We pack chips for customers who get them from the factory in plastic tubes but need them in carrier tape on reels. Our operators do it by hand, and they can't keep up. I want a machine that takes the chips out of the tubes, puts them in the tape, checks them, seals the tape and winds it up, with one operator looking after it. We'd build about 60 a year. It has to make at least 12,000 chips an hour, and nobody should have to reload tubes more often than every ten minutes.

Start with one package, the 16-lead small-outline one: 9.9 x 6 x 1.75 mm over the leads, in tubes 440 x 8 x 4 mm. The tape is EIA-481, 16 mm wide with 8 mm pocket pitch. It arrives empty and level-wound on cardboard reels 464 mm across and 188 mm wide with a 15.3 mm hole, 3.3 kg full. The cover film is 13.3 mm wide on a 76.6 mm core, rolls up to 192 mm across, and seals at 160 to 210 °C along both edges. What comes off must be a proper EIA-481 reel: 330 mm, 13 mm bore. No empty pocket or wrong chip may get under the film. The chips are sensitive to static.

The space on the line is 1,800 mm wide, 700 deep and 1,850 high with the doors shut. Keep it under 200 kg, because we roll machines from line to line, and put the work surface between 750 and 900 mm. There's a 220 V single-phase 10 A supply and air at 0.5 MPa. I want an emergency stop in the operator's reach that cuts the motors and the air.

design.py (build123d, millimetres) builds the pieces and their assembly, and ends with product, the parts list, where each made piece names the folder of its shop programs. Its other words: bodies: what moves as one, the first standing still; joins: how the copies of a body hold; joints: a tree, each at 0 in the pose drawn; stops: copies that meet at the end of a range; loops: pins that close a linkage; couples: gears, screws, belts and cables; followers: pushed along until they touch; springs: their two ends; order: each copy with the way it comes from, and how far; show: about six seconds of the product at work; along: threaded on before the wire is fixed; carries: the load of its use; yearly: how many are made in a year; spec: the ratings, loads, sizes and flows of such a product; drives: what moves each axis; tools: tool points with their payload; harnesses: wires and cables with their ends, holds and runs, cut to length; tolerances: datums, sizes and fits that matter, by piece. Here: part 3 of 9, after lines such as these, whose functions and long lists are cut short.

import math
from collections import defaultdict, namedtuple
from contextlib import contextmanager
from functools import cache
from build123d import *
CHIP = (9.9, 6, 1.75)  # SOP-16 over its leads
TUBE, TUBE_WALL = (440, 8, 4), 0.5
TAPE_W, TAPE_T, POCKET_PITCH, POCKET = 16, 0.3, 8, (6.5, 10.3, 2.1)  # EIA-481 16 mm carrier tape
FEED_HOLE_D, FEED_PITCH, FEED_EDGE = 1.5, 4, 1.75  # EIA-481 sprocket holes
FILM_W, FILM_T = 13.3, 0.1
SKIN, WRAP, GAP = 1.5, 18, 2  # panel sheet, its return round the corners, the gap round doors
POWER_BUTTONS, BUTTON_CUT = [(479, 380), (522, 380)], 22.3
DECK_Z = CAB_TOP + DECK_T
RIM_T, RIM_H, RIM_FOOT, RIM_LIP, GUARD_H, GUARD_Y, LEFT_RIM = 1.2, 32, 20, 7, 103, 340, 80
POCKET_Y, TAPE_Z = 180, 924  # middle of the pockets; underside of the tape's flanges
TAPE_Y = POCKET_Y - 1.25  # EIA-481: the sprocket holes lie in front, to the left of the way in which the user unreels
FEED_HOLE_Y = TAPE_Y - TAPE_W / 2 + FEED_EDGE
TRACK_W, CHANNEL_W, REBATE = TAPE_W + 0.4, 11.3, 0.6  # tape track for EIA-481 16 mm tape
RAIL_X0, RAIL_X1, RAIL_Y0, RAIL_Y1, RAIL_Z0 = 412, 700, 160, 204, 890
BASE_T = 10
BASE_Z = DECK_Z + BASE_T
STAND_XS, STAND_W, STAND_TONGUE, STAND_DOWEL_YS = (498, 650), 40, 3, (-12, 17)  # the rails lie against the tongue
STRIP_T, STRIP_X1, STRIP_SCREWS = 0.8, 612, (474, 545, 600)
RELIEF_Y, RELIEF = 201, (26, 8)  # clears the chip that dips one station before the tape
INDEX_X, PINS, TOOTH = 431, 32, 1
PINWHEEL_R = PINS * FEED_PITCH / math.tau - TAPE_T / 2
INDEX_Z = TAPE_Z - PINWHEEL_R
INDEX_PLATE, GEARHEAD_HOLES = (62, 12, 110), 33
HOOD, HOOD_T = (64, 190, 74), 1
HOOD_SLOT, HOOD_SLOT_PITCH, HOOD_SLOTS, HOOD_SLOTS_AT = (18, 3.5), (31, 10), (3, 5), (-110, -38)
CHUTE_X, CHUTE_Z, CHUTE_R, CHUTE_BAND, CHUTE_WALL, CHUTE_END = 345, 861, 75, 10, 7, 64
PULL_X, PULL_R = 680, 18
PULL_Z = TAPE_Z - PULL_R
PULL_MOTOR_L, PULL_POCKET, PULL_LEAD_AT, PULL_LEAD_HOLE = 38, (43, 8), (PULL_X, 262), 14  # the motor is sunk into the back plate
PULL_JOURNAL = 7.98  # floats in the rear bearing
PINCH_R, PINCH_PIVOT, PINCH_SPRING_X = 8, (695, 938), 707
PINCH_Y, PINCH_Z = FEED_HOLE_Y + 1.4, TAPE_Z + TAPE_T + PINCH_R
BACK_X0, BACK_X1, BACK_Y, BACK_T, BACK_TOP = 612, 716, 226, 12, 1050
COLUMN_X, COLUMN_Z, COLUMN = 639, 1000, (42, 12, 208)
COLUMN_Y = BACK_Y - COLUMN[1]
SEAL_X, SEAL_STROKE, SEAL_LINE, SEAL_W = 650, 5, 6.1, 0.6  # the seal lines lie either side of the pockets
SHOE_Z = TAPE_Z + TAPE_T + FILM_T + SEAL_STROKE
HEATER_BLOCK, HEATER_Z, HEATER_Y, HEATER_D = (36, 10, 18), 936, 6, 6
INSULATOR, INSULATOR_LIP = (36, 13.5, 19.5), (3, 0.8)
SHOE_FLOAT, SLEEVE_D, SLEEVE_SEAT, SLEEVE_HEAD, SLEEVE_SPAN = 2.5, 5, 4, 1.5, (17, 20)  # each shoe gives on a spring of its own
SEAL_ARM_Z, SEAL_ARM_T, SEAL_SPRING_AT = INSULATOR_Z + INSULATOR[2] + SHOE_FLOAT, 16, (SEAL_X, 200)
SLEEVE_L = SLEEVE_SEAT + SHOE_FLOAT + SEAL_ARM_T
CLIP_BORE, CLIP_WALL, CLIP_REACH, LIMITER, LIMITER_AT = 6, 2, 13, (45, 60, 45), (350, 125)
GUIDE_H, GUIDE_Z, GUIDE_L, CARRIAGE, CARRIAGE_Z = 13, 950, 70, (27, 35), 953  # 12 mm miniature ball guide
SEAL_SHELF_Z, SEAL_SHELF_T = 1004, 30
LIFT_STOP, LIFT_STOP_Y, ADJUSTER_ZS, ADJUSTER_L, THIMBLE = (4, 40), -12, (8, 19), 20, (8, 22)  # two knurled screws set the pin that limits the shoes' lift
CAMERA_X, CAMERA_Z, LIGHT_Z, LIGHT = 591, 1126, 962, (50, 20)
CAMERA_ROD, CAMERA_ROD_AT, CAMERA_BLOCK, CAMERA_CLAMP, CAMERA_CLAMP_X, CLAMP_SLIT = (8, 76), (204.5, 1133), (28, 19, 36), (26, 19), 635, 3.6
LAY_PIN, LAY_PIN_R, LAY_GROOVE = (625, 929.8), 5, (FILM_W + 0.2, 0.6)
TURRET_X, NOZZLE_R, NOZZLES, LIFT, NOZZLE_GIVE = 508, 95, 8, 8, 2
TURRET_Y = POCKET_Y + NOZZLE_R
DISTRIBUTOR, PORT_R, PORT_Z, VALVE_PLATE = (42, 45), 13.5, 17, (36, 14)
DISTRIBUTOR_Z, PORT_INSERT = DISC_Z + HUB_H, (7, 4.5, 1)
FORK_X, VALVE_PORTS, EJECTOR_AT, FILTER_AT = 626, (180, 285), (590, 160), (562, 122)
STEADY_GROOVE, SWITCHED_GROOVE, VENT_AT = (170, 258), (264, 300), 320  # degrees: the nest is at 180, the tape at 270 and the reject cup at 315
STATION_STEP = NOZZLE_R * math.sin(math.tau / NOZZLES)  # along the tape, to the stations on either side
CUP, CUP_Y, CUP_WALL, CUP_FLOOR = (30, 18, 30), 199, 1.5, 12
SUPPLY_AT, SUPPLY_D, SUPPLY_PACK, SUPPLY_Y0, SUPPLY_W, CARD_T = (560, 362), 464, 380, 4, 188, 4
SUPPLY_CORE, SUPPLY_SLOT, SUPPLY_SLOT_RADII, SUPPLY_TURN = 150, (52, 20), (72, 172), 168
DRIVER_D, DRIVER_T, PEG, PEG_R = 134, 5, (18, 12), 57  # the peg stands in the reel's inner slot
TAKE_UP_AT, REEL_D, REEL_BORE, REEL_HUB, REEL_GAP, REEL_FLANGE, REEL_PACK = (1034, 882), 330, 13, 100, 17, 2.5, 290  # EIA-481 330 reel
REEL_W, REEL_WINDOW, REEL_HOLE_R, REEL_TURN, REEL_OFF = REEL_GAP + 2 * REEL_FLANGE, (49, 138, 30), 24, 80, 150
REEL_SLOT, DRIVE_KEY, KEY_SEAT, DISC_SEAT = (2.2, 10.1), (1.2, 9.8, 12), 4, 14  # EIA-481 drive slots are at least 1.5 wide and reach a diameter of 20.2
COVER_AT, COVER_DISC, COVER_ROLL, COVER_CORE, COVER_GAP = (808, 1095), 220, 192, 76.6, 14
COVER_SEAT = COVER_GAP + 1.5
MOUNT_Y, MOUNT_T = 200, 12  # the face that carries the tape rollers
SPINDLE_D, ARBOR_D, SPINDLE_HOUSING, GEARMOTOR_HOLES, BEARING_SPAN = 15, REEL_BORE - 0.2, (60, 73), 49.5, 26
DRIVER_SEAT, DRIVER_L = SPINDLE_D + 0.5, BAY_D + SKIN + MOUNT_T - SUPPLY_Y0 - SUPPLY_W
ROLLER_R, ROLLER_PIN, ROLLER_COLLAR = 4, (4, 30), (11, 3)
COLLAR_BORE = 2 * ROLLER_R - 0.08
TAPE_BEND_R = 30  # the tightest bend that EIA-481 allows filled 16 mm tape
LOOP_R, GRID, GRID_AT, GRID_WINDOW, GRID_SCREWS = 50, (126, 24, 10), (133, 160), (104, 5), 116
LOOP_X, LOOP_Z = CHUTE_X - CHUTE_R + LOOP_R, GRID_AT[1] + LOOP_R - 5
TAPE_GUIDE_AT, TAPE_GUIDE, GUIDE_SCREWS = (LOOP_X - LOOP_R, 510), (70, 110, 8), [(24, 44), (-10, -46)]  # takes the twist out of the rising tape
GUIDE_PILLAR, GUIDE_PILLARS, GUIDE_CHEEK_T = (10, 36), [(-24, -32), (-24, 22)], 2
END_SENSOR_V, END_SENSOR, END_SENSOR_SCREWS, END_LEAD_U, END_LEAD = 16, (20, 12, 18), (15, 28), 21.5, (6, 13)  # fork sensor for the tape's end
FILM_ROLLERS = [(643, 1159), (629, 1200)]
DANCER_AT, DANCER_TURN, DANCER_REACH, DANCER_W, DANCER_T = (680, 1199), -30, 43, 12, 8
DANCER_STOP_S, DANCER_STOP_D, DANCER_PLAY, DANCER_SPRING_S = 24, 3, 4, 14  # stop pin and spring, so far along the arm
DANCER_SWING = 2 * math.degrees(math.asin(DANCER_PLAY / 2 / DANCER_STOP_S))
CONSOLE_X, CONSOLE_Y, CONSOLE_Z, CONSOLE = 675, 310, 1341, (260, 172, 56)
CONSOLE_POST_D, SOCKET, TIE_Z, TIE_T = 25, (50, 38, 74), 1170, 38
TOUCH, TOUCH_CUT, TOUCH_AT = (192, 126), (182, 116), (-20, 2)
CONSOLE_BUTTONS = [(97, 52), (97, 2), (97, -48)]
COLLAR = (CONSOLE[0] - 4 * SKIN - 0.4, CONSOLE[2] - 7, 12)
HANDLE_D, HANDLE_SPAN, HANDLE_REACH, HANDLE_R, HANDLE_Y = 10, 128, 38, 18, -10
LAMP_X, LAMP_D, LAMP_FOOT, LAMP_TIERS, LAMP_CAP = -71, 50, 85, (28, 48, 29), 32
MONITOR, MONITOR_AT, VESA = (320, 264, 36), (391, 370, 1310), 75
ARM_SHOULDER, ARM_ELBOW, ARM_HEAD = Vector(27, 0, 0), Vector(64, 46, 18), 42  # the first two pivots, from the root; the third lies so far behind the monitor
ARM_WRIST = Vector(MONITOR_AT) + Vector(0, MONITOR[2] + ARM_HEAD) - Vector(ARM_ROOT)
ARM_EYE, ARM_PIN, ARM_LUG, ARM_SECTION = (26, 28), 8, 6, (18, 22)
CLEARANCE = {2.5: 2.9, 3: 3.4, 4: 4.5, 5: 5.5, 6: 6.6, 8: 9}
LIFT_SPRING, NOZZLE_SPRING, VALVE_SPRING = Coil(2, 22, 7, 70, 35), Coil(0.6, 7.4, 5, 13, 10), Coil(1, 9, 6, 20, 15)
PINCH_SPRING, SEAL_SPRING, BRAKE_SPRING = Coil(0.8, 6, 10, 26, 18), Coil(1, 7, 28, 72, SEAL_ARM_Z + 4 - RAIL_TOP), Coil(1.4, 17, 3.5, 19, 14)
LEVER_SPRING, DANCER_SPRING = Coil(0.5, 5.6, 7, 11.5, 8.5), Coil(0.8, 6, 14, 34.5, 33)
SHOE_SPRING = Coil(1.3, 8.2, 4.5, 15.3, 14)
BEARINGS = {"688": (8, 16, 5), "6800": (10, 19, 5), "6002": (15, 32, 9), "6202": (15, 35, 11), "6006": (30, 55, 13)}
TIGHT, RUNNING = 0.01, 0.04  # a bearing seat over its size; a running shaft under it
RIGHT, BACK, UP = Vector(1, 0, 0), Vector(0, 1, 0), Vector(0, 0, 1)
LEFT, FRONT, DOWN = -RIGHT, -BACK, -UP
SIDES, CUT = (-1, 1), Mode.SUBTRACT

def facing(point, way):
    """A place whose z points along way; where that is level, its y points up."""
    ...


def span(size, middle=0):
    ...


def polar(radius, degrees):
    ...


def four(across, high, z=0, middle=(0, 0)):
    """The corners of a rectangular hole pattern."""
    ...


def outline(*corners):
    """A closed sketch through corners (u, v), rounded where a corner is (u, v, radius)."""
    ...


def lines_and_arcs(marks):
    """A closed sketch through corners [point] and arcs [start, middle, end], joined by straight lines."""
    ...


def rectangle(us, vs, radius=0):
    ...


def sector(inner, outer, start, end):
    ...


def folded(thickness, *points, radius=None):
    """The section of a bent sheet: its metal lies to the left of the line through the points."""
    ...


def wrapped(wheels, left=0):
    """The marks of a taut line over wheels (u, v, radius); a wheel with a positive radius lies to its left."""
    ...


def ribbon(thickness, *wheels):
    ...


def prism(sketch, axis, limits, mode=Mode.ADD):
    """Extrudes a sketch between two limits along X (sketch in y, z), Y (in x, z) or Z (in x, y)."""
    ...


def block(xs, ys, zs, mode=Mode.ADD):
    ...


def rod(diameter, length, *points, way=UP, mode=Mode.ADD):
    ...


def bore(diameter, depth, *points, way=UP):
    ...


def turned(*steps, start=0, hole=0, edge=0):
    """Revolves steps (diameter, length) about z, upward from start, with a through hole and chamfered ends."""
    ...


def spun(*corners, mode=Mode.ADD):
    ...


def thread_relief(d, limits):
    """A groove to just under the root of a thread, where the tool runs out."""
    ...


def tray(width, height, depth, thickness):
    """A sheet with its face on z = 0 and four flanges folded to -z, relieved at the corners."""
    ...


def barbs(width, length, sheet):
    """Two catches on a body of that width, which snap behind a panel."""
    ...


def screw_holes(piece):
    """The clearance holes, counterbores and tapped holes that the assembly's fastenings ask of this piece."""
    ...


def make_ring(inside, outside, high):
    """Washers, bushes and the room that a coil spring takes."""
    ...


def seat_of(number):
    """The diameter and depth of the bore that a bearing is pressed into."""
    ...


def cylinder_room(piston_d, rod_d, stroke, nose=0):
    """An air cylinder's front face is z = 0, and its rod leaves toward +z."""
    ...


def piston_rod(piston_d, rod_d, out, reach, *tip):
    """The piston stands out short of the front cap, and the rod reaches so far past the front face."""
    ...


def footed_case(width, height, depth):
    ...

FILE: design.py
@cache
def make_port_insert():  # its flange is the fitting's seat
    with BuildPart() as insert:
        diameter, length, flange = PORT_INSERT
        teeth = [(diameter / 2 + rise, (k + end) * length / 3 - length) for k in range(3) for end, rise in ((0, -0.2), (0.6, 0.04), (1, 0.04))]
        spun((2.5, -length), *teeth, (4.5, 0), (4.5, flange), (2.5, flange))
    return insert.part


@cache
def make_valve_plate():
    with BuildPart() as plate:
        diameter, height = VALVE_PLATE
        turned((diameter, height), hole=6.1, edge=0.5)
        prism(sector(*span(2.5, PORT_R), *STEADY_GROOVE), "Z", (0, 2), CUT)  # from the nest to the tape
        prism(sector(*span(2.5, PORT_R), *SWITCHED_GROOVE), "Z", (0, 2), CUT)  # serves one nozzle: it keeps a chip that the vacuum switch finds badly seated
        bore(2.5, height, *[(*polar(PORT_R, angle), 0) for angle in VALVE_PORTS])
        bore(1.5, height, (*polar(PORT_R, VENT_AT), 0))  # lets air in as the nozzle comes to rest over the reject cup
        screw_holes("Valve plate")
    return plate.part


@cache
def make_torque_rod():
    with BuildPart() as pin:
        turned((4, 8), (5, FORK_X + 8 - TURRET_X - VALVE_PLATE[0] / 2), start=-8, edge=0.5)
        thread_relief(4, (-1.5, 0))
    return pin.part


@cache
def make_torque_fork():
    with BuildPart() as fork:
        prism(rectangle((BACK_Y + BACK_T - TURRET_Y, 9), (-20, 10)), "X", span(8))
        prism(rectangle(span(5.2), (-LIFT - 5, 15), 2.5), "X", span(8), CUT)
        screw_holes("Torque fork")
    return fork.part


@cache
def make_vacuum_ejector():
    with BuildPart() as ejector:
        block(span(70), span(16), (0, 4))
        prism(rectangle(span(48), (0, 26), 3), "Y", span(16))
        rod(9, 10, (-14, 8, 19), (6, 8, 10), way=BACK)
        rod(9, 6, (18, -8, 19), way=FRONT)
        screw_holes("Vacuum ejector")
    return ejector.part


@cache
def make_vacuum_filter():
    with BuildPart() as bowl:
        block(span(12), span(38), (0, 3))
        block(span(12), span(14), (0, 12))
        rod(20, 30, (-15, 0, 19), way=RIGHT)
        rod(11, 52, (-26, 0, 19), way=RIGHT)
        screw_holes("Vacuum filter")
    return bowl.part


# ---------------------------------------------------------------- Tape track: rails and strips have their origin over the pinwheel
@cache
def make_track_base():  # its origin is under the point where the turret puts chips into the tape
    with BuildPart() as plate:
        prism(outline((-42, -116, 4), (296, -116, 4), (296, 34, 4), (232, 70, 4), (102, 70, 4), (102, 26, 6), (-42, 26, 4)), "Z", (0, BASE_T))
        screw_holes("Track base")
    return plate.part


@cache
def make_rail_stand():
    with BuildPart() as stand:
        block(span(STAND_W), (RAIL_Y0 + 1 - POCKET_Y, RAIL_Y1 - POCKET_Y), (0, RAIL_Z0 - BASE_Z))
        block(span(STAND_W), span(CHANNEL_W), (0, RAIL_Z0 - BASE_Z + STAND_TONGUE))
        screw_holes("Rail stand")
    return stand.part


def tape_rail(outer_y, side):
    length = (RAIL_X0 - INDEX_X, RAIL_X1 - INDEX_X)
    block(length, (outer_y - POCKET_Y, side * CHANNEL_W / 2), (RAIL_Z0 - TAPE_Z, REBATE))
    block(length, span(TRACK_W, TAPE_Y - POCKET_Y), (0, REBATE), CUT)
    prism(rectangle((PULL_X - INDEX_X, length[1] + 3), (-12, 3), 2.5), "Y", span(TRACK_W, TAPE_Y - POCKET_Y), CUT)  # the tape rises from the pull wheel
    pull_axis = (PULL_X - INDEX_X, outer_y - POCKET_Y, -PULL_R)
    bore(13, 20, pull_axis, way=FRONT * side)
    bore(*seat_of("688"), pull_axis, way=FRONT * side)


@cache
def make_front_tape_rail():
    with BuildPart() as rail:
        tape_rail(RAIL_Y0, -1)
        for x, radius in ((0, PINWHEEL_R), (PULL_X - INDEX_X, PULL_R)):
            bore(2 * radius + 4, 10, (x, 0, -radius), way=FRONT)
        block((PULL_X - INDEX_X, RAIL_X1 - INDEX_X), (-10, 0), span(18, -PULL_R), CUT)  # the pull wheel's room is open at the rail's end
        bore(14, 20, (0, 0, -PINWHEEL_R), way=FRONT)
        screw_holes("Front tape rail")
    return rail.part


@cache
def make_rear_tape_rail():
    with BuildPart() as rail:
        rear = RAIL_Y1 - POCKET_Y
        tape_rail(RAIL_Y1, 1)
        prism(rectangle(span(RELIEF[0], TURRET_X - STATION_STEP - INDEX_X), span(2 * RELIEF[1]), 4.5), "Y", (RELIEF_Y - POCKET_Y, rear), CUT)
        block(span(CUP[0] + 0.4, TURRET_X + STATION_STEP - INDEX_X), (CUP_Y - POCKET_Y, rear), (RAIL_Z0 - TAPE_Z, REBATE), CUT)
        bore(4, 8, (SEAL_SPRING_AT[0] - INDEX_X, SEAL_SPRING_AT[1] - POCKET_Y, REBATE), way=DOWN)
        screw_holes("Rear tape rail")
    return rail.part


@cache
def make_front_tape_strip():
    with BuildPart() as strip:
        prism(rectangle((-12, STRIP_X1 - INDEX_X), (RAIL_Y0 + 1 - POCKET_Y, -CHANNEL_W / 2), 1), "Z", (0, STRIP_T))
        prism(rectangle((-14, 10), span(1.9, FEED_HOLE_Y - POCKET_Y), 0.9), "Z", (0, STRIP_T), CUT)
        screw_holes("Front tape strip")
    return strip.part


@cache
def make_rear_tape_strip():
    with BuildPart() as strip:
        prism(rectangle((34, STRIP_X1 - INDEX_X), (CHANNEL_W / 2, RELIEF_Y - POCKET_Y), 1), "Z", (0, STRIP_T))
        screw_holes("Rear tape strip")
    return strip.part


@cache
def make_pinwheel():  # for EIA-481 sprocket holes
    with BuildPart() as wheel:
        turned((2 * PINWHEEL_R, 3), (24, 10), start=-1.5, hole=12)
        with BuildSketch():
            with PolarLocations(PINWHEEL_R, PINS):
                add(outline((-0.2, -TOOTH / 2), (0.3, -TOOTH / 2), (TOOTH, -0.25), (TOOTH, 0.25), (0.3, TOOTH / 2), (-0.2, TOOTH / 2)))
        extrude(amount=TOOTH / 2, both=True)
        screw_holes("Pinwheel")
    return wheel.part


@cache
def make_index_plate():
    with BuildPart() as plate:
        width, thickness, height = INDEX_PLATE
        foot = DECK_Z - INDEX_Z
        prism(outline((-width / 2, foot), (width / 2, foot), (width / 2, foot + height, 2), (-width / 2, foot + height, 2)), "Z", (0, thickness))
        bore(32, thickness)
        screw_holes("Index plate")
    return plate.part


@cache
def make_index_motor():
    with BuildPart() as case:
        turned((56, 48), (31.96, 3), start=-48)
        prism(rectangle(span(57), span(57), 6), "Z", (-150, -48))
        bore(12.1, 23, (0, 0, -20))
        screw_holes("Index motor")
    return case.part


@cache
def make_index_shaft():
    with BuildPart() as shaft:
        turned((12, 56), start=-20, edge=0.5)
        block(span(12), (5.5, 6), (22, 36), CUT)
    return shaft.part


@cache
def make_hood_bar():
    with BuildPart() as bar:
        block(span(INDEX_PLATE[0]), (-52, 0), (0, 10))
        screw_holes("Hood bar")
    return bar.part


@cache
def make_motor_hood():  # its origin is the middle of its top rear edge
    with BuildPart() as hood:
        width, length, height = HOOD
        prism(folded(HOOD_T, (width / 2, -height), (width / 2, 0), (-width / 2, 0), (-width / 2, -height)), "Y", (2 * HOOD_T - length, 0))
        prism(folded(HOOD_T, (-10, 0), (-length, 0), (-length, -height)), "X", span(width - 4 * HOOD_T))
        block(span(width), (-length, HOOD_T - length), (-height, -3 * HOOD_T))
        with BuildSketch(Plane.YZ):
            with Locations(HOOD_SLOTS_AT), GridLocations(*HOOD_SLOT_PITCH, *HOOD_SLOTS):
                SlotOverall(*HOOD_SLOT)
        extrude(amount=width, both=True, mode=CUT)
        screw_holes("Motor hood")
    return hood.part


@cache
def make_chute_core():  # its origin is the centre of the bend
    with BuildPart() as core:
        inner, foot, crest = CHUTE_R - CHUTE_BAND, DECK_Z - CHUTE_Z, 76
        prism(lines_and_arcs([[polar(CHUTE_R, a) for a in (180, 130, crest)], [(CHUTE_END, TAPE_Z - POCKET[2] - CHUTE_Z)], [(CHUTE_END, foot)], [(14, foot)],
                              [(14, math.sqrt(inner**2 - 14**2)), polar(inner, 130), polar(inner, 180)]]), "Y", span(TRACK_W))
        fillet(core.edges().filter_by(Axis.Y).sort_by_distance((14, 0, inner))[0], 7)
        screw_holes("Chute core")
    return core.part


@cache
def make_chute_cheek():
    with BuildPart() as cheek:
        inner, outer = CHUTE_R - CHUTE_BAND, CHUTE_R + CHUTE_WALL
        prism(lines_and_arcs([[polar(outer, a) for a in (180, 135, 85)], [(CHUTE_END, outer - 6)], [(CHUTE_END, inner - 11)], [polar(inner, a) for a in (80, 135, 180)]]), "Y", span(SKIN))
        screw_holes("Chute cheek")
    return cheek.part


@cache
def make_pull_shaft():
    with BuildPart() as shaft:
        turned((8, 28), (PULL_JOURNAL, 46), edge=0.5)
        for limits in ((0, 12), (36, 46)):
            block(span(8), (3.5, 4), limits, CUT)
    return shaft.part


@cache
def make_pull_wheel():
    with BuildPart() as wheel:
        turned((2 * PULL_R, 3), (18, 11), start=-1.5, hole=8)
        screw_holes("Pull wheel")
    return wheel.part


@cache
def make_pull_cheek():
    with BuildPart() as plate:
        prism(rectangle((-40, RAIL_X1 - PULL_X), (BASE_Z - PULL_Z, PULL_R - 2), 2), "Z", (0, 5))
        bore(13, 5)
        screw_holes("Pull cheek")
    return plate.part


@cache
def make_hand_knob():
    with BuildPart() as knob:
        turned((10.4, 6), (18, 9), (30, 8), hole=8, edge=0.5)
        with Locations((0, 0, 19)), PolarLocations(17, 6):
            Cylinder(5, 8, mode=CUT)
        screw_holes("Hand knob")
    return knob.part


@cache
def make_exit_guide():
    with BuildPart() as guide:
        prism(outline((0, -44), (8, -44), (14, -30, 12), (14, 0, 2), (0, 0)), "Y", (RAIL_Y0 - POCKET_Y, RAIL_Y1 - POCKET_Y))
        block((0, 14), span(TRACK_W + 1, TAPE_Y - POCKET_Y), (-34, 0), CUT)
        bore(6.5, 3, (PINCH_SPRING_X - RAIL_X1, MOUNT_Y - 5 - POCKET_Y, -3))
        screw_holes("Exit guide")
    return guide.part


def take_up_bends():
    """The filled tape's underside runs from the pinch wheel onto the top of the pack, so that it is wound cover outward as EIA-481 asks."""
    return [(PULL_X, TAPE_Z + TAPE_BEND_R, TAPE_BEND_R), (*TAKE_UP_AT, 2 * TAPE_T - REEL_PACK / 2)]


@cache
def make_pull_motor():  # NEMA 17
    with BuildPart() as case:
        prism(rectangle(span(42), span(42), 6), "Z", (-PULL_MOTOR_L, 0))
        rod(22, 2)
        bore(5.1, 12, (0, 0, -10))
        screw_holes("Pull motor")
    return case.part


@cache
def make_pull_motor_shaft():
    with BuildPart() as shaft:
        turned((5, 32 - PULL_POCKET[1]), start=-10, edge=0.3)
    return shaft.part


@cache
def make_pull_coupling():
    with BuildPart() as coupling:
        turned((10.4, 1), (18, 20), hole=5)
        bore(8, 11)
    return coupling.part


@cache
def make_pinch_post():
    with BuildPart() as post:
        turned((12, BACK_Y - MOUNT_Y), edge=0.5)
        screw_holes("Pinch post")
    return post.part


@cache
def make_pinch_arm():  # its origin is the pivot
    with BuildPart() as arm:
        nose = PULL_X - PINCH_PIVOT[0] - 5
        prism(outline((nose, -10, 3), (4, -10, 3), (7, -1, 2.2), (22, -1), (22, 7, 2), (nose, 7, 5)), "Y", (-9.9, -0.1))
        rod(8, MOUNT_Y - PINCH_Y - 1, (PULL_X - PINCH_PIVOT[0], -1, PINCH_Z - PINCH_PIVOT[1]), way=FRONT)  # reaches over the tape to its sprocket edge
        bore(6, 10, way=FRONT)
        bore(6.5, 4, (PINCH_SPRING_X - PINCH_PIVOT[0], -5, -3))
        screw_holes("Pinch arm")
    return arm.part


@cache
def make_back_plate():
    with BuildPart() as plate:
        prism(rectangle((BACK_X0 - SEAL_X, BACK_X1 - SEAL_X), (0, BACK_TOP - BASE_Z)), "Y", (0, BACK_T))
        prism(rectangle(span(PULL_POCKET[0], PULL_X - SEAL_X), span(PULL_POCKET[0], PULL_Z - BASE_Z), 5.5), "Y", (BACK_T - PULL_POCKET[1], BACK_T), CUT)
        bore(22.1, BACK_T, (PULL_X - SEAL_X, 0, PULL_Z - BASE_Z), way=BACK)
        screw_holes("Back plate")
    return plate.part


@cache
def make_column():
    with BuildPart() as bar:
        block(span(COLUMN[0]), (0, COLUMN[1]), (0, COLUMN[2]))
        screw_holes("Column")
    return bar.part


@cache
def make_lay_pin():  # its groove lays the film over the pockets
    with BuildPart() as pin:
        width, depth = LAY_GROOVE
        turned((2 * LAY_PIN_R, BACK_Y - POCKET_Y - width / 2), (2 * (LAY_PIN_R - depth), width), (2 * LAY_PIN_R, 10 - width / 2), edge=0.5)
        screw_holes("Lay pin")
    return pin.part


# ---------------------------------------------------------------- Sealer
@cache
def make_seal_rail():
    with BuildPart() as rail:
        block(span(12), span(GUIDE_L), (0, 8))
        for side in SIDES:
            block((side * 5, side * 6), span(GUIDE_L), (4, 6), CUT)
        screw_holes("Seal rail")
    return rail.part


@cache
def make_seal_carriage():
    with BuildPart() as carriage:
        width, length = CARRIAGE
        block(span(width), span(length), (3, GUIDE_H))
        block(span(12.1), span(length), (3, 8.05), CUT)
        for side in SIDES:
            block((side * 5.05, side * 6.05), span(length), (4.05, 5.95))
        screw_holes("Seal carriage")
    return carriage.part


@cache
def make_seal_arm():
    with BuildPart() as arm:
        rear, foot = BACK_Y - GUIDE_H - POCKET_Y, CARRIAGE_Z - 13 - SEAL_ARM_Z
        prism(outline((-15, 0), (rear - 7, 0), (rear - 7, foot), (rear, foot), (rear, SEAL_ARM_T), (-15, SEAL_ARM_T)), "X", span(INSULATOR[0]))
        bore(7.5, 4, (SEAL_SPRING_AT[0] - SEAL_X, SEAL_SPRING_AT[1] - POCKET_Y, 0))
        bore(SLEEVE_D, SEAL_ARM_T, *four(*SLEEVE_SPAN))
        screw_holes("Seal arm")
    return arm.part


@cache
def make_seal_insulator():  # its origin is on top of the heater block, whose -y face lies against the lip
    with BuildPart() as insulator:
        length, width, height = INSULATOR
        face = -HEATER_BLOCK[1] / 2 - INSULATOR_LIP[0]
        block(span(length), (face, face + width), (0, height))
        block(span(length), (face, face + INSULATOR_LIP[0]), (-INSULATOR_LIP[1], 0))
        bore(SHOE_SPRING.outer + 0.3, SHOE_SPRING.fitted - SHOE_FLOAT, (0, 0, height), way=DOWN)
        bore(SLEEVE_D, SLEEVE_SEAT, *[(x, HEATER_Y - SLEEVE_SPAN[1] / 2, height) for x in span(SLEEVE_SPAN[0])], way=DOWN)
        screw_holes("Seal insulator")
    return insulator.part


@cache
def make_shoe_sleeve():  # slides in the seal arm
    with BuildPart() as sleeve:
        turned((SLEEVE_D - 0.03, SLEEVE_L), (8, SLEEVE_HEAD), hole=3.2, edge=0.2)
    return sleeve.part


@cache
def make_cable_clip():  # its origin is under its screw; the loom lies along y
    with BuildPart() as clip:
        radius = CLIP_BORE / 2 + CLIP_WALL
        block((-CLIP_REACH, 4), span(10), (0, 1.5))
        rod(2 * radius, 10, (-CLIP_REACH, -5, radius), way=BACK)
        bore(CLIP_BORE, 10, (-CLIP_REACH, -5, radius), way=BACK)
        screw_holes("Cable clip")
    return clip.part


@cache
def make_temperature_limiter():
    with BuildPart() as limiter:
        footed_case(*LIMITER)
        screw_holes("Temperature limiter")
    return limiter.part


@cache
def make_heater_block():  # the shoe lies on its -y face
    with BuildPart() as heater:
        length, width, height = HEATER_BLOCK
        block(span(length), span(width), (0, height))
        bore(HEATER_D, length, (-length / 2, 0, 5), way=RIGHT)
        screw_holes("Heater block")
    return heater.part


def shoe_section():
    """An angle that lies round the heater block, relieved for its corner, with the bevelled sealing edge underneath."""
    face, edge, line, flank = -HEATER_BLOCK[1] / 2, SHOE_Z - HEATER_Z, HEATER_Y - SEAL_LINE, 1.5 - SEAL_W / 2
    return [(face - 3, 17), (face - 3, -3), (line - 1.5, -3, 1), (line - 1.5, edge + flank), (line - SEAL_W / 2, edge), (line + SEAL_W / 2, edge),
            (line + 1.5, edge + flank), (line + 1.5, 0), (face + 1.6, 0), (face + 1.6, -0.7, 0.6), (face, -0.7, 0.6), (face, 17)]


@cache
def make_seal_shoe():
    with BuildPart() as shoe:
        prism(outline(*shoe_section()), "X", span(HEATER_BLOCK[0]))
        screw_holes("Seal shoe")
    return shoe.part


@cache
def make_cartridge_heater():
    with BuildPart() as cartridge:
        turned((HEATER_D, 35), edge=0.3)
    return cartridge.part


@cache
def make_thermocouple():  # its ring lies under one of the shoe's screws
    with BuildPart() as probe:
        rod(6, 0.8)
        block((0, 6), span(2), (0, 0.8))
        rod(3, 8, (4, 0, 1.7), way=RIGHT)
        screw_holes("Thermocouple")
    return probe.part


@cache
def make_seal_shelf():
    with BuildPart() as shelf:
        prism(rectangle(span(36), (-18, COLUMN_Y - POCKET_Y), 1), "Z", (0, SEAL_SHELF_T))
        bore(12, SEAL_SHELF_T)
        bore(LIFT_STOP[0] + 0.1, SEAL_SHELF_T, (0, LIFT_STOP_Y, 0))
        screw_holes("Seal shelf")
    return shelf.part


@cache
def make_seal_adjuster():  # its tip is on z = 0
    with BuildPart() as screw:
        diameter, length = THIMBLE
        turned((4, ADJUSTER_L), (diameter - 2, 6), (diameter, length - 6), edge=0.5)
        with PolarLocations(diameter / 2, 12), Locations((0, 0, ADJUSTER_L + length - 5)):
            Box(0.8, 0.8, 10, mode=CUT)
    return screw.part


@cache
def make_seal_cylinder():
    with BuildPart() as barrel:
        prism(rectangle(span(36), span(36), 4), "Z", (-40, 0))
        rod(9, 18, (17, 0, -11), (17, 0, -28), way=RIGHT)
        rod(8, 14, (30, 0, -11), (30, 0, -28), way=FRONT)
        for x in (-5, 5):
            block(span(3, x), (15.5, 18), (-40, 0), CUT)  # grooves for reed switches
        cylinder_room(20, 8, 2 * SEAL_STROKE)
        screw_holes("Seal cylinder")
    return barrel.part


@cache
def make_seal_reed_switch():  # tells that the shoes are down
    with BuildPart() as switch:
        block(span(7), (-4, 4), (0, 1.5))
        block(span(7), (4, 26), (0, 6))
        screw_holes("Seal reed switch")
    return switch.part


@cache
def make_seal_regulator():  # sets the shoes' force
    with BuildPart() as regulator:
        block(span(44), (-10, 24), (0, 3))
        prism(rectangle(span(24), span(20), 2), "Z", (0, 28))
        rod(9, 40, (-20, 0, 8), way=RIGHT)
        turned((14, 6), (20, 18), start=28, edge=1)
        rod(8, 4, (0, 10, 20), way=BACK)
        rod(26, 10, (0, 14, 20), way=BACK)
        bore(23, 1, (0, 24, 20), way=FRONT)
        screw_holes("Seal regulator")
    return regulator.part


@cache
def make_seal_piston():
    with BuildPart() as piston:
        piston_rod(20, 8, 2 * SEAL_STROKE, SEAL_SHELF_Z + SEAL_SHELF_T - SEAL_ARM_Z - SEAL_ARM_T, (6, 9))
    return piston.part


# ---------------------------------------------------------------- Camera
@cache
def make_light_bracket():
    with BuildPart() as plate:
        left, rear = BACK_X0 - CAMERA_X, BACK_Y - POCKET_Y
        rod(LIGHT[0], 8)
        prism(outline((4, 20), (20, 10), (left + 18, 14, 4), (left + 18, rear), (left, rear), (left, 32, 6)), "Z", (0, 8))
        bore(28, 8)
        screw_holes("Light bracket")
    return plate.part


@cache
def make_ring_light():
    with BuildPart() as ring:
        spun((21, 0), (LIGHT[0] / 2, 0), (LIGHT[0] / 2, LIGHT[1]), (13, LIGHT[1]), (13, 9))
        screw_holes("Ring light")
    return ring.part


@cache
def make_camera_bracket():  # its origin is on the camera's back, level with the rod
    with BuildPart() as bar:
        width, depth, height = CAMERA_BLOCK
        prism(rectangle(span(width), (-9, height - 9), 1.5), "Y", (0, depth))
        bore(CAMERA_ROD[0], width, (-width / 2, CAMERA_ROD_AT[0] - POCKET_Y - 14.5, 0), way=RIGHT)
        screw_holes("Camera bracket")
    return bar.part


@cache
def make_camera_rod():
    with BuildPart() as bar:
        turned(CAMERA_ROD, edge=0.5)
    return bar.part


@cache
def make_camera_clamp():  # slit: the rod slides and turns in it to aim the camera at the pocket; its origin is on the rod
    with BuildPart() as clamp:
        width, depth = CAMERA_CLAMP
        prism(rectangle(span(width), (-22, 14), 1.5), "Y", span(depth))
        bore(CAMERA_ROD[0], width, (-width / 2, 0, 0), way=RIGHT)
        block(span(width), span(CLAMP_SLIT), (0, 14), CUT)
        screw_holes("Camera clamp")
    return clamp.part


@cache
def make_camera():
    with BuildPart() as camera:
        prism(rectangle(span(29), span(29), 2), "Z", (0, 42))
        rod(10, 14, (-7, -3, 42), (7, 3, 42))
        screw_holes("Camera")
    return camera.part


@cache
def make_lens():
    with BuildPart() as lens:
        turned((33, 28), (31, 3), (27, 17), start=-48, edge=1)
        bore(26, 3, (0, 0, -48))
    return lens.part

# ---------------------------------------------------------------- Reels: z points to the front
@cache
def make_spindle_housing():  # z points to the back, from the mounting face
    with BuildPart() as housing:
        side, length = SPINDLE_HOUSING
        _, seat, width = BEARINGS["6002"]
        prism(rectangle(span(side), span(side), 4), "Z", (0, length))
        bore(28, length)
        bore(seat - TIGHT, BEARING_SPAN + width)
        bore(8, side / 2, (0, 0, 45), (0, 0, 62), way=BACK)  # a key reaches the coupling's screws
        screw_holes("Spindle housing")
    return housing.part


@cache
def make_bearing_spacer():
    with BuildPart() as spacer:
        _, seat, width = BEARINGS["6002"]
        turned((seat - 0.1, BEARING_SPAN - width), hole=28, edge=0.3)
    return spacer.part


@cache
def make_reel_motor():
    with BuildPart() as case:
        prism(rectangle(span(60), span(60), 4), "Z", (-30, 0))
        turned((59, 58), start=-88, edge=2)
        bore(8.1, 15, way=DOWN)
        screw_holes("Reel motor")
    return case.part


@cache
def make_reel_motor_shaft():
    with BuildPart() as shaft:
        turned((8, 33), start=-15, edge=0.5)
    return shaft.part


@cache
def make_slip_coupling():
    with BuildPart() as coupling:
        turned((20, 1), (26, 31), hole=8)
    return coupling.part


def reel_spindle(*front):
    seats = BEARING_SPAN + BEARINGS["6002"][2]
    turned((8, 15), (SPINDLE_D, 1.9), (14.3, 1.1), (SPINDLE_D + TIGHT, seats), *front, start=-seats - 18, edge=0.8)


@cache
def make_supply_spindle():
    with BuildPart() as spindle:
        reel_spindle((DRIVER_SEAT + 0.04, DRIVER_L), (SPINDLE_D, SUPPLY_W + 37))
    return spindle.part


@cache
def make_supply_driver():
    with BuildPart() as driver:
        turned((20, 1), (26, DRIVER_L - DRIVER_T - 1), (DRIVER_D, DRIVER_T), hole=DRIVER_SEAT, edge=0.3)
        screw_holes("Supply driver")
    return driver.part


@cache
def make_drive_peg():
    with BuildPart() as peg:
        turned(PEG, edge=2)
        screw_holes("Drive peg")
    return peg.part


@cache
def make_take_up_spindle():  # reel arbor for the 13 mm bore of EIA-481 reels
    with BuildPart() as spindle:
        reel_spindle((20, MOUNT_Y + MOUNT_T - TAPE_Y - REEL_W / 2 - 7), (DISC_SEAT + 0.04, 7), (ARBOR_D, REEL_W + 12))
    return spindle.part


@cache
def make_supply_hub_disc():
    with BuildPart() as disc:
        turned((86, 3), hole=SPINDLE_D + 0.2)
    return disc.part


@cache
def make_supply_collar():
    with BuildPart() as collar:
        turned((36, 14), hole=SPINDLE_D + 0.1, edge=1)
        screw_holes("Supply collar")
    return collar.part


@cache
def make_thumb_screw(d, length):
    with BuildPart() as screw:
        turned((d, length), (3 * d - 1, 2 * d), edge=0.5)
    return screw.part


@cache
def make_supply_reel():
    with BuildPart() as reel:
        turned((SUPPLY_D, CARD_T), (SUPPLY_CORE, SUPPLY_W - 2 * CARD_T), (SUPPLY_D, CARD_T), hole=SPINDLE_D + 0.3)
        bore(SUPPLY_CORE - 2 * CARD_T, SUPPLY_W - 2 * CARD_T, (0, 0, CARD_T))
        for radius in SUPPLY_SLOT_RADII:
            for limits in ((0, CARD_T), (SUPPLY_W - CARD_T, SUPPLY_W)):
                prism(Rot(0, 0, SUPPLY_TURN) * rectangle(span(SUPPLY_SLOT[0], radius), span(SUPPLY_SLOT[1]), 9.9), "Z", limits, CUT)
    return reel.part


@cache
def make_supply_tape_pack():
    with BuildPart() as pack:
        turned((SUPPLY_PACK, SUPPLY_W - 2 * CARD_T), start=CARD_T, hole=SUPPLY_CORE)
    return pack.part


@cache
def make_light_grid():  # its face is z = 0
    with BuildPart() as grid:
        prism(rectangle(span(GRID[0]), span(GRID[1]), 2), "Z", (-GRID[2], 0))
        block(span(GRID_WINDOW[0]), span(GRID_WINDOW[1]), (-0.5, 0), CUT)
        screw_holes("Light grid")
    return grid.part


@cache
def make_tape_guide():  # its origin is on the bay's rear wall, behind the rising tape
    with BuildPart() as plate:
        width, height, thickness = TAPE_GUIDE
        prism(rectangle(span(width), span(height), 4), "Z", (0, thickness))
        bore(END_LEAD[0] + 1, thickness, (END_LEAD_U, END_SENSOR_V, 0))
        screw_holes("Tape guide")
    return plate.part


@cache
def make_guide_cheek():  # keeps the loop from slipping off the rollers
    with BuildPart() as cheek:
        prism(outline((-31, -50, 3), (26, -50, 3), (26, -24, 6), (4, 18, 10), (-8, 30, 6), (-31, 30, 3)), "Z", (0, GUIDE_CHEEK_T))
        screw_holes("Guide cheek")
    return cheek.part


@cache
def make_guide_pillar():
    with BuildPart() as pillar:
        turned(GUIDE_PILLAR, hole=CLEARANCE[4], edge=0.4)
    return pillar.part


@cache
def make_tape_end_sensor():
    with BuildPart() as sensor:
        width, height, depth = END_SENSOR
        block(span(width), span(height), (0, depth))
        block(span(6), span(height), (4, depth), CUT)
        block((0, END_SENSOR_SCREWS[1] + 4), span(height), (0, 4))
        rod(*END_LEAD, (END_LEAD_U, 0, 0), way=DOWN)
        screw_holes("Tape end sensor")
    return sensor.part


@cache
def make_drive_disc():
    with BuildPart() as disc:
        turned((64, 7), hole=DISC_SEAT, edge=0.5)
        prism(rectangle((0, DRIVE_KEY[1] + 0.7), span(DRIVE_KEY[0] + 0.05), 0.6), "Z", (7 - KEY_SEAT, 7), CUT)
    return disc.part


@cache
def make_drive_key():  # enters one of the reel's drive slots
    with BuildPart() as key:
        thickness, reach, length = DRIVE_KEY
        inner = DISC_SEAT / 2 + 0.1
        prism(outline((inner, 0), (reach, 0), (reach, length - 3), (reach - 1.5, length), (inner, length)), "Y", span(thickness))
    return key.part


@cache
def make_reel_collar():
    with BuildPart() as collar:
        turned((22, 12), hole=REEL_BORE, edge=0.8)
        screw_holes("Reel collar")
    return collar.part


@cache
def make_take_up_reel():
    with BuildPart() as reel:
        inner, outer, half = REEL_WINDOW
        turned((REEL_D, REEL_FLANGE), (REEL_HUB, REEL_GAP), (REEL_D, REEL_FLANGE), hole=REEL_BORE)
        with BuildSketch() as windows:
            with PolarLocations(0, 3):
                add(sector(inner, outer, -half, half))
            fillet(windows.vertices(), 14)
        extrude(amount=REEL_W, dir=UP, mode=CUT)
        spun((36, REEL_W), (38, REEL_W - 1.5), (40, REEL_W), mode=CUT)
        for angle in (0, 120, 240):
            prism(Rot(0, 0, angle) * rectangle((0, REEL_SLOT[1]), span(REEL_SLOT[0])), "Z", (0, REEL_W), CUT)
            bore(4.4, REEL_W, (*polar(REEL_HOLE_R, angle), 0))
            bore(18, 8, (*polar(REEL_HOLE_R, angle), REEL_W), way=DOWN)
    return reel.part


@cache
def make_wound_tape_pack():  # with its run out to the rim, where the tape is cut for a change of reels
    with BuildPart() as pack:
        run = ribbon(TAPE_T, *[(x - TAKE_UP_AT[0], z - TAKE_UP_AT[1], r) for x, z, r in take_up_bends()])
        prism(Rot(0, 0, -REEL_TURN) * run, "Z", span(TAPE_W, REEL_W / 2))
        Cylinder(REEL_D / 2, 2 * REEL_W, mode=Mode.INTERSECT)
        turned((REEL_PACK, TAPE_W), start=(REEL_W - TAPE_W) / 2, hole=REEL_HUB)
    return pack.part


@cache
def make_take_up_arm():  # its origin is on the spindle
    with BuildPart() as arm:
        foot, neck = BASE_Z - TAKE_UP_AT[1], DECK_Z + RIM_H + 2 - TAKE_UP_AT[1]
        prism(outline((-300, foot), (-230, foot), (-230, neck, 6), (-60, neck, 20), (-32, -32, 10), (32, -32, 6), (32, 32, 6), (-32, 32, 10), (-70, 4, 20),
                      (-248, 4, 6), (-256, foot + 14, 9), (-300, foot + 14, 3)), "Z", (-MOUNT_T, 0))
        bore(26, MOUNT_T, way=DOWN)
        screw_holes("Take-up arm")
    return arm.part


@cache
def make_tape_roller():
    with BuildPart() as roller:
        turned((2 * ROLLER_R, ROLLER_PIN[1] - 0.4), start=0.2, hole=ROLLER_PIN[0] + 0.1, edge=0.4)
    return roller.part


@cache
def make_roller_collar():  # a push fit, slid to the tape's width
    with BuildPart() as collar:
        turned(ROLLER_COLLAR, hole=COLLAR_BORE)
    return collar.part


@cache
def make_roller_plate():  # its origin is the dancer's pivot
    with BuildPart() as plate:
        left, step = span(COLUMN[0], COLUMN_X - DANCER_AT[0])
        prism(outline((left, -48, 3), (step - 4, -48, 6), (9, -63, 5), (45, -22, 5), (14, 9, 10), (left, 9, 3)), "Z", (MOUNT_Y - COLUMN_Y, 0))
        prism(Rot(0, 0, DANCER_TURN) * rectangle((-DANCER_W / 2 - 1, 70), (-80, 40)), "Z", (-DANCER_T, 0), CUT)
        screw_holes("Roller plate")
    return plate.part


@cache
def make_dancer_arm():  # gives the film for one pocket; its spring then draws that off the braked roll
    with BuildPart() as arm:
        prism(lines_and_arcs(wrapped([(0, 0, DANCER_W / 2), (DANCER_REACH, 0, DANCER_W / 2)] * 2)[1:3]), "Z", (0.1, DANCER_T - 0.1))
        bore(6, DANCER_T)
        stop = (Vector(DANCER_STOP_S, 0) + Vector(polar(DANCER_STOP_S, DANCER_SWING))) / 2
        bore(DANCER_STOP_D + DANCER_PLAY, DANCER_T, stop)
        bore(DANCER_SPRING.outer + 0.2, 1, (DANCER_SPRING_S, -DANCER_W / 2, DANCER_T / 2), way=BACK)
        screw_holes("Dancer arm")
    return arm.part


@cache
def make_dancer_seat():  # its origin is the floor of the spring's pocket
    with BuildPart() as seat:
        prism(outline((-14, -5, 2), (14, -5, 2), (14, 4, 2), (5, 4, 3.5), (5, 12), (-5, 12), (-5, 4, 3.5), (-14, 4, 2)), "Z", (-DANCER_T / 2, DANCER_T / 2 + 1))
        bore(DANCER_SPRING.outer + 0.2, 12, way=BACK)
        screw_holes("Dancer seat")
    return seat.part


@cache
def make_film_switch():  # its face is y = 0; a dancer that no longer nods tells of broken or spent film
    with BuildPart() as switch:
        prism(rectangle(span(8), (-26, 0), 1), "Z", (0, DANCER_T))
        screw_holes("Film switch")
    return switch.part


@cache
def make_cover_arm():  # its origin is on the spindle
    with BuildPart() as arm:
        prism(rectangle((COLUMN_X - COLUMN[0] / 2 - COVER_AT[0], 16), span(26), 3), "Z", (MOUNT_Y + 2 - COLUMN_Y, 0))
        screw_holes("Cover arm")
    return arm.part


@cache
def make_cover_spindle():
    with BuildPart() as spindle:
        turned((30, 3), (11.95, 46), (8, 18), edge=0.5)
        thread_relief(8, (49, 51.5))
        screw_holes("Cover spindle")
    return spindle.part


@cache
def make_brake_felt():
    with BuildPart() as washer:
        turned((30, 2), hole=12.2)
    return washer.part


@cache
def make_cover_hub():  # for the 76.6 core of cover film
    with BuildPart() as hub:
        turned((84, 7), (COVER_CORE - 0.4, COVER_SEAT), (30, 26.5), hole=12, edge=0.5)
        thread_relief(30, (COVER_SEAT + 7, COVER_SEAT + 10))
        bore(20, 14, (0, 0, COVER_GAP + 21))
    return hub.part


@cache
def make_rear_cover_disc():
    with BuildPart() as disc:
        turned((COVER_DISC, 3), hole=COVER_CORE)
    return disc.part


@cache
def make_front_cover_disc():
    with BuildPart() as disc:
        turned((COVER_DISC, 3), hole=30.4)
    return disc.part


@cache
def make_cover_nut():
    with BuildPart() as nut:
        turned((52, 17), hole=30, edge=2.5)
    return nut.part


@cache
def make_brake_nut():
    with BuildPart() as nut:
        turned((18, 3), (28, 8), hole=8, edge=1)
    return nut.part


@cache
def make_cover_film_roll():
    with BuildPart() as roll:
        core_end = (90, (COVER_GAP - FILM_W) / 2)
        turned(core_end, (COVER_ROLL, FILM_W), core_end, hole=COVER_CORE)
    return roll.part


@cache
def make_carrier_tape():  # its origin is the pocket under the nozzle; pockets and holes only along the rails
    with BuildPart() as tape:
        dip = 30
        wheels = [(*SUPPLY_AT, SUPPLY_PACK / 2 + TAPE_T), (LOOP_X, LOOP_Z, -LOOP_R), (CHUTE_X, CHUTE_Z, -CHUTE_R), (INDEX_X - 14, TAPE_Z + dip, dip), *take_up_bends()]
        prism(ribbon(TAPE_T, *[(x - TURRET_X, z - TAPE_Z, r) for x, z, r in wheels]), "Y", span(TAPE_W, TAPE_Y - POCKET_Y))
        bore(REEL_D + 1, REEL_W, (TAKE_UP_AT[0] - TURRET_X, -REEL_W / 2, TAKE_UP_AT[1] - TAPE_Z), way=BACK)  # the rest comes off with the reel
        pockets = [(k * POCKET_PITCH, 0, TAPE_T) for k in range(-6, 14)]
        with Locations(*pockets):
            Box(POCKET[0] + 2 * TAPE_T, POCKET[1] + 2 * TAPE_T, POCKET[2] + TAPE_T, align=(Align.CENTER, Align.CENTER, Align.MAX))
            Box(*POCKET, align=(Align.CENTER, Align.CENTER, Align.MAX), mode=CUT)
        bore(FEED_HOLE_D, TAPE_T, *[(x + side * FEED_PITCH / 2, FEED_HOLE_Y - POCKET_Y, 0) for x, _, _ in pockets for side in SIDES])
        block(span(20, INDEX_X - TURRET_X), span(FEED_HOLE_D, FEED_HOLE_Y - POCKET_Y), (0, TAPE_T), CUT)
    return tape.part


@cache
def make_cover_film():  # its origin is under the sealer
    with BuildPart() as film:
        top = TAPE_Z + TAPE_T + FILM_T
        wheels = [(PULL_X - 10, top, 0), (SEAL_X - HEATER_BLOCK[0] / 2, top + 1, -1), (*LAY_PIN, LAY_GROOVE[1] - LAY_PIN_R),
                  (*FILM_ROLLERS[1], -ROLLER_R), (*FILM_ROLLERS[0], ROLLER_R + FILM_T),
                  (*tuple(Vector(DANCER_AT) + Vector(polar(DANCER_REACH, DANCER_TURN)))[:2], -ROLLER_R), (*COVER_AT, COVER_ROLL / 2 + FILM_T)]
        prism(ribbon(FILM_T, *[(x - SEAL_X, z - TAPE_Z, r) for x, z, r in wheels]), "Y", span(FILM_W))
    return film.part


@cache
def make_chip_tube():
    with BuildPart() as tube:
        block(span(TUBE[0]), span(TUBE[1]), (0, TUBE[2]))
        block((4 - TUBE[0] / 2, TUBE[0] / 2), span(TUBE[1] - 2 * TUBE_WALL), (TUBE_WALL, TUBE[2] - TUBE_WALL), CUT)
    return tube.part


@cache
def make_chip():
    with BuildPart() as chip:
        block(span(CHIP[0]), span(3.9), (0.1, CHIP[2]))
        with Locations((0, 0, 0.15)), GridLocations(1.27, 0, 8, 1):
            Box(0.4, CHIP[1], 0.3)
    return chip.part


# ---------------------------------------------------------------- Console
@cache
def make_post_socket():
    with BuildPart() as socket:
        side, base, height = SOCKET
        prism(rectangle(span(side), span(side), 2), "Z", (0, base))
        prism(rectangle(span(40), span(40), 4), "Z", (base, height))
        with Locations((0, 0, (base + height) / 2)), PolarLocations(22, 4), GridLocations(0, 18, 1, 2):
            Cylinder(4.2, height - base, mode=CUT)  # round flutes
        bore(20, height)
        bore(CONSOLE_POST_D + 0.1, height, (0, 0, 10))
        screw_holes("Post socket")
    return socket.part


@cache
def make_console_post():
    with BuildPart() as tube:
        turned((CONSOLE_POST_D, CONSOLE_Z - CONSOLE[1] / 2 + SKIN + 16 - DECK_Z - 10), hole=CONSOLE_POST_D - 4)
    return tube.part


@cache
def make_tie_bar():  # its origin is on the post
    with BuildPart() as bar:
        front, left = BACK_Y - CONSOLE_Y, COLUMN_X - CONSOLE_X
        prism(outline((left, front), (left + 20, front), (left + 20, -20, 7), (20, -20, 2), (20, 56, 2), (-14, 56, 2), (left, 0, 20)), "Z", (0, TIE_T))
        bore(CONSOLE_POST_D + 0.1, TIE_T)
        screw_holes("Tie bar")
    return bar.part


@cache
def make_console_collar():  # reaches the box's sides, and so takes a push on the handles
    with BuildPart() as collar:
        length, width, height = COLLAR
        block(span(length), span(width), (0, height))
        block(span(46), span(width), (height, 20))
        bore(20, 20)
        bore(CONSOLE_POST_D + 0.1, 16)
        screw_holes("Console collar")
    return collar.part


@cache
def make_console_box():
    with BuildPart() as box:
        width, height, depth = CONSOLE
        tray(width, height, depth, SKIN)
        prism(rectangle(span(TOUCH_CUT[0], TOUCH_AT[0]), span(TOUCH_CUT[1], TOUCH_AT[1])), "Z", (-SKIN, 0), CUT)
        bore(BUTTON_CUT, SKIN, *[(u, v, 0) for u, v in CONSOLE_BUTTONS], way=DOWN)
        bore(CONSOLE_POST_D + 1, SKIN, (0, -height / 2, -depth / 2), way=BACK)
        bore(12, SKIN, (LAMP_X, height / 2, -depth / 2), way=FRONT)
        screw_holes("Console box")
    return box.part


@cache
def make_console_lid():
    with BuildPart() as lid:
        half = CONSOLE[0] / 2 - SKIN
        prism(folded(SKIN, (half, -14), (half, 0), (-half, 0), (-half, -14)), "Y", span(CONSOLE[1] - 2 * SKIN - 0.6))
        screw_holes("Console lid")
    return lid.part


@cache
def make_console_handle():
    with BuildPart() as handle:
        with BuildLine(Plane.YZ) as path:
            FilletPolyline((-HANDLE_SPAN / 2, 0), (-HANDLE_SPAN / 2, HANDLE_REACH), (HANDLE_SPAN / 2, HANDLE_REACH), (HANDLE_SPAN / 2, 0), radius=HANDLE_R)
        with BuildSketch():
            with Locations((0, -HANDLE_SPAN / 2)):
                Circle(HANDLE_D / 2)
        sweep(path=path.line)
        screw_holes("Console handle")
    return handle.part


@cache
def make_touch_panel():
    with BuildPart() as case:
        prism(rectangle(span(TOUCH[0]), span(TOUCH[1]), 3), "Z", (0, 5))
        chamfer(case.edges().group_by(Axis.Z)[-1], 1.5)
        block(span(TOUCH_CUT[0] - 0.4), span(TOUCH_CUT[1] - 0.4), (-28, 0))
        block((-40, -28), span(44, 10), (-42, -28))  # terminals
        barbs(TOUCH_CUT[0] - 0.4, 60, SKIN)
        block(span(144), span(80, 7), (3.5, 5), CUT)
        block(span(TOUCH[0]), span(1, -45), (4.4, 5), CUT)
    return case.part


@cache
def make_touch_screen():
    with BuildPart() as glass:
        block(span(144), span(80, 7), (3.5, 4.5))
    return glass.part


@cache
def make_lamp_foot():
    with BuildPart() as foot:
        radius = LAMP_D / 2
        spun((5, 0), (23, 0), (23, 4), (13, 6), (11, 18), (13, 22), (13, 30), (10, 33), (10, 42), (18, 44), (radius, 60, 10), (radius, LAMP_FOOT), (0, LAMP_FOOT), (0, 20), (5, 20))
        screw_holes("Lamp foot")
    return foot.part


@cache
def make_lamp_tier(height):
    with BuildPart() as tier:
        turned((LAMP_D, height), edge=0.6)
    return tier.part


@cache
def make_lamp_cap():
    with BuildPart() as cap:
        spun((0, 0), (LAMP_D / 2, 0), (LAMP_D / 2, LAMP_CAP, 20), (0, LAMP_CAP))
    return cap.part


@cache
def make_monitor():
    with BuildPart() as case:
        width, height, depth = MONITOR
        prism(rectangle(span(width), span(height), 3), "Z", (-16, 0))
        prism(rectangle(span(width - 70), span(height - 70), 20), "Z", (-depth, -16))
        block(span(width - 16), span(height - 32, 4), (-2, 0), CUT)
        screw_holes("Monitor")
    return case.part


@cache
def make_monitor_screen():
    with BuildPart() as glass:
        block(span(MONITOR[0] - 16), span(MONITOR[1] - 32, 4), (-2, -1))
    return glass.part


def arm_clevis(pivot, root):
    """Two lugs that reach from the root to an upright pin."""
    diameter, height = ARM_EYE
    for z in (-height / 2 - ARM_LUG, height / 2):
        rod(diameter - 2, ARM_LUG, pivot + UP * z)
        with Locations(facing(root + UP * (z + ARM_LUG / 2), pivot - root)):
            Box(diameter - 2, ARM_LUG, (pivot - root).length, align=(Align.CENTER, Align.CENTER, Align.MIN))
    rod(ARM_PIN, height, pivot + DOWN * height / 2)
    rod(13, 3, pivot + UP * (height / 2 + ARM_LUG))


def arm_link(start, end):
    """A bar between two upright eyes."""
    with Locations(facing(start, end - start)):
        Box(*ARM_SECTION, (end - start).length, align=(Align.CENTER, Align.CENTER, Align.MIN))
    for eye in (start, end):
        for way in (UP, DOWN):
            bore(ARM_EYE[0] + 10, 10, eye + way * ARM_EYE[1] / 2, way=way)
    rod(*ARM_EYE, *[eye + DOWN * ARM_EYE[1] / 2 for eye in (start, end)])
    bore(ARM_PIN + 0.06, ARM_EYE[1], start + DOWN * ARM_EYE[1] / 2)


@cache
def make_arm_base():  # the arm's four parts have their origin at its root
    with BuildPart() as base:
        prism(rectangle(span(42), (-24, 48), 4), "X", (0, 13))
        arm_clevis(ARM_SHOULDER, RIGHT * 13)
        screw_holes("Arm base")
    return base.part


@cache
def make_short_link():
    with BuildPart() as link:
        arm_link(ARM_SHOULDER, ARM_ELBOW)
        rod(ARM_PIN, ARM_EYE[1], ARM_ELBOW + UP * ARM_EYE[1] / 2)
        rod(20, 3, ARM_ELBOW + UP * 1.5 * ARM_EYE[1])
    return link.part


@cache
def make_long_link():
    with BuildPart() as link:
        arm_link(ARM_ELBOW + UP * ARM_EYE[1], ARM_WRIST)
        bore(ARM_PIN + 0.06, ARM_EYE[1], ARM_WRIST + DOWN * ARM_EYE[1] / 2)
    return link.part


@cache
def make_monitor_arm():  # the head, with its VESA 75 plate
    with BuildPart() as head:
        x, y, z = ARM_WRIST + FRONT * ARM_HEAD
        prism(rectangle(span(VESA + 20, x), span(VESA + 20, z), 8), "Y", (y, y + 3))
        arm_clevis(ARM_WRIST, Vector(x, y + 3, z))
        screw_holes("Monitor arm")
    return head.part


# ---------------------------------------------------------------- Springs: each is drawn as the room that it takes
def coil_room(coil):
    return make_ring(coil.outer - 2 * coil.wire, coil.outer, coil.fitted)


def make_lift_spring():
    return coil_room(LIFT_SPRING)


def make_nozzle_spring():
    return coil_room(NOZZLE_SPRING)


def make_valve_spring():
    return coil_room(VALVE_SPRING)


def make_pinch_spring():
    return coil_room(PINCH_SPRING)


def make_lever_spring():
    return coil_room(LEVER_SPRING)


def make_dancer_spring():
    return coil_room(DANCER_SPRING)


def make_seal_spring():
    return coil_room(SEAL_SPRING)


def make_shoe_spring():
    return coil_room(SHOE_SPRING)


def make_brake_spring():
    return coil_room(BRAKE_SPRING)
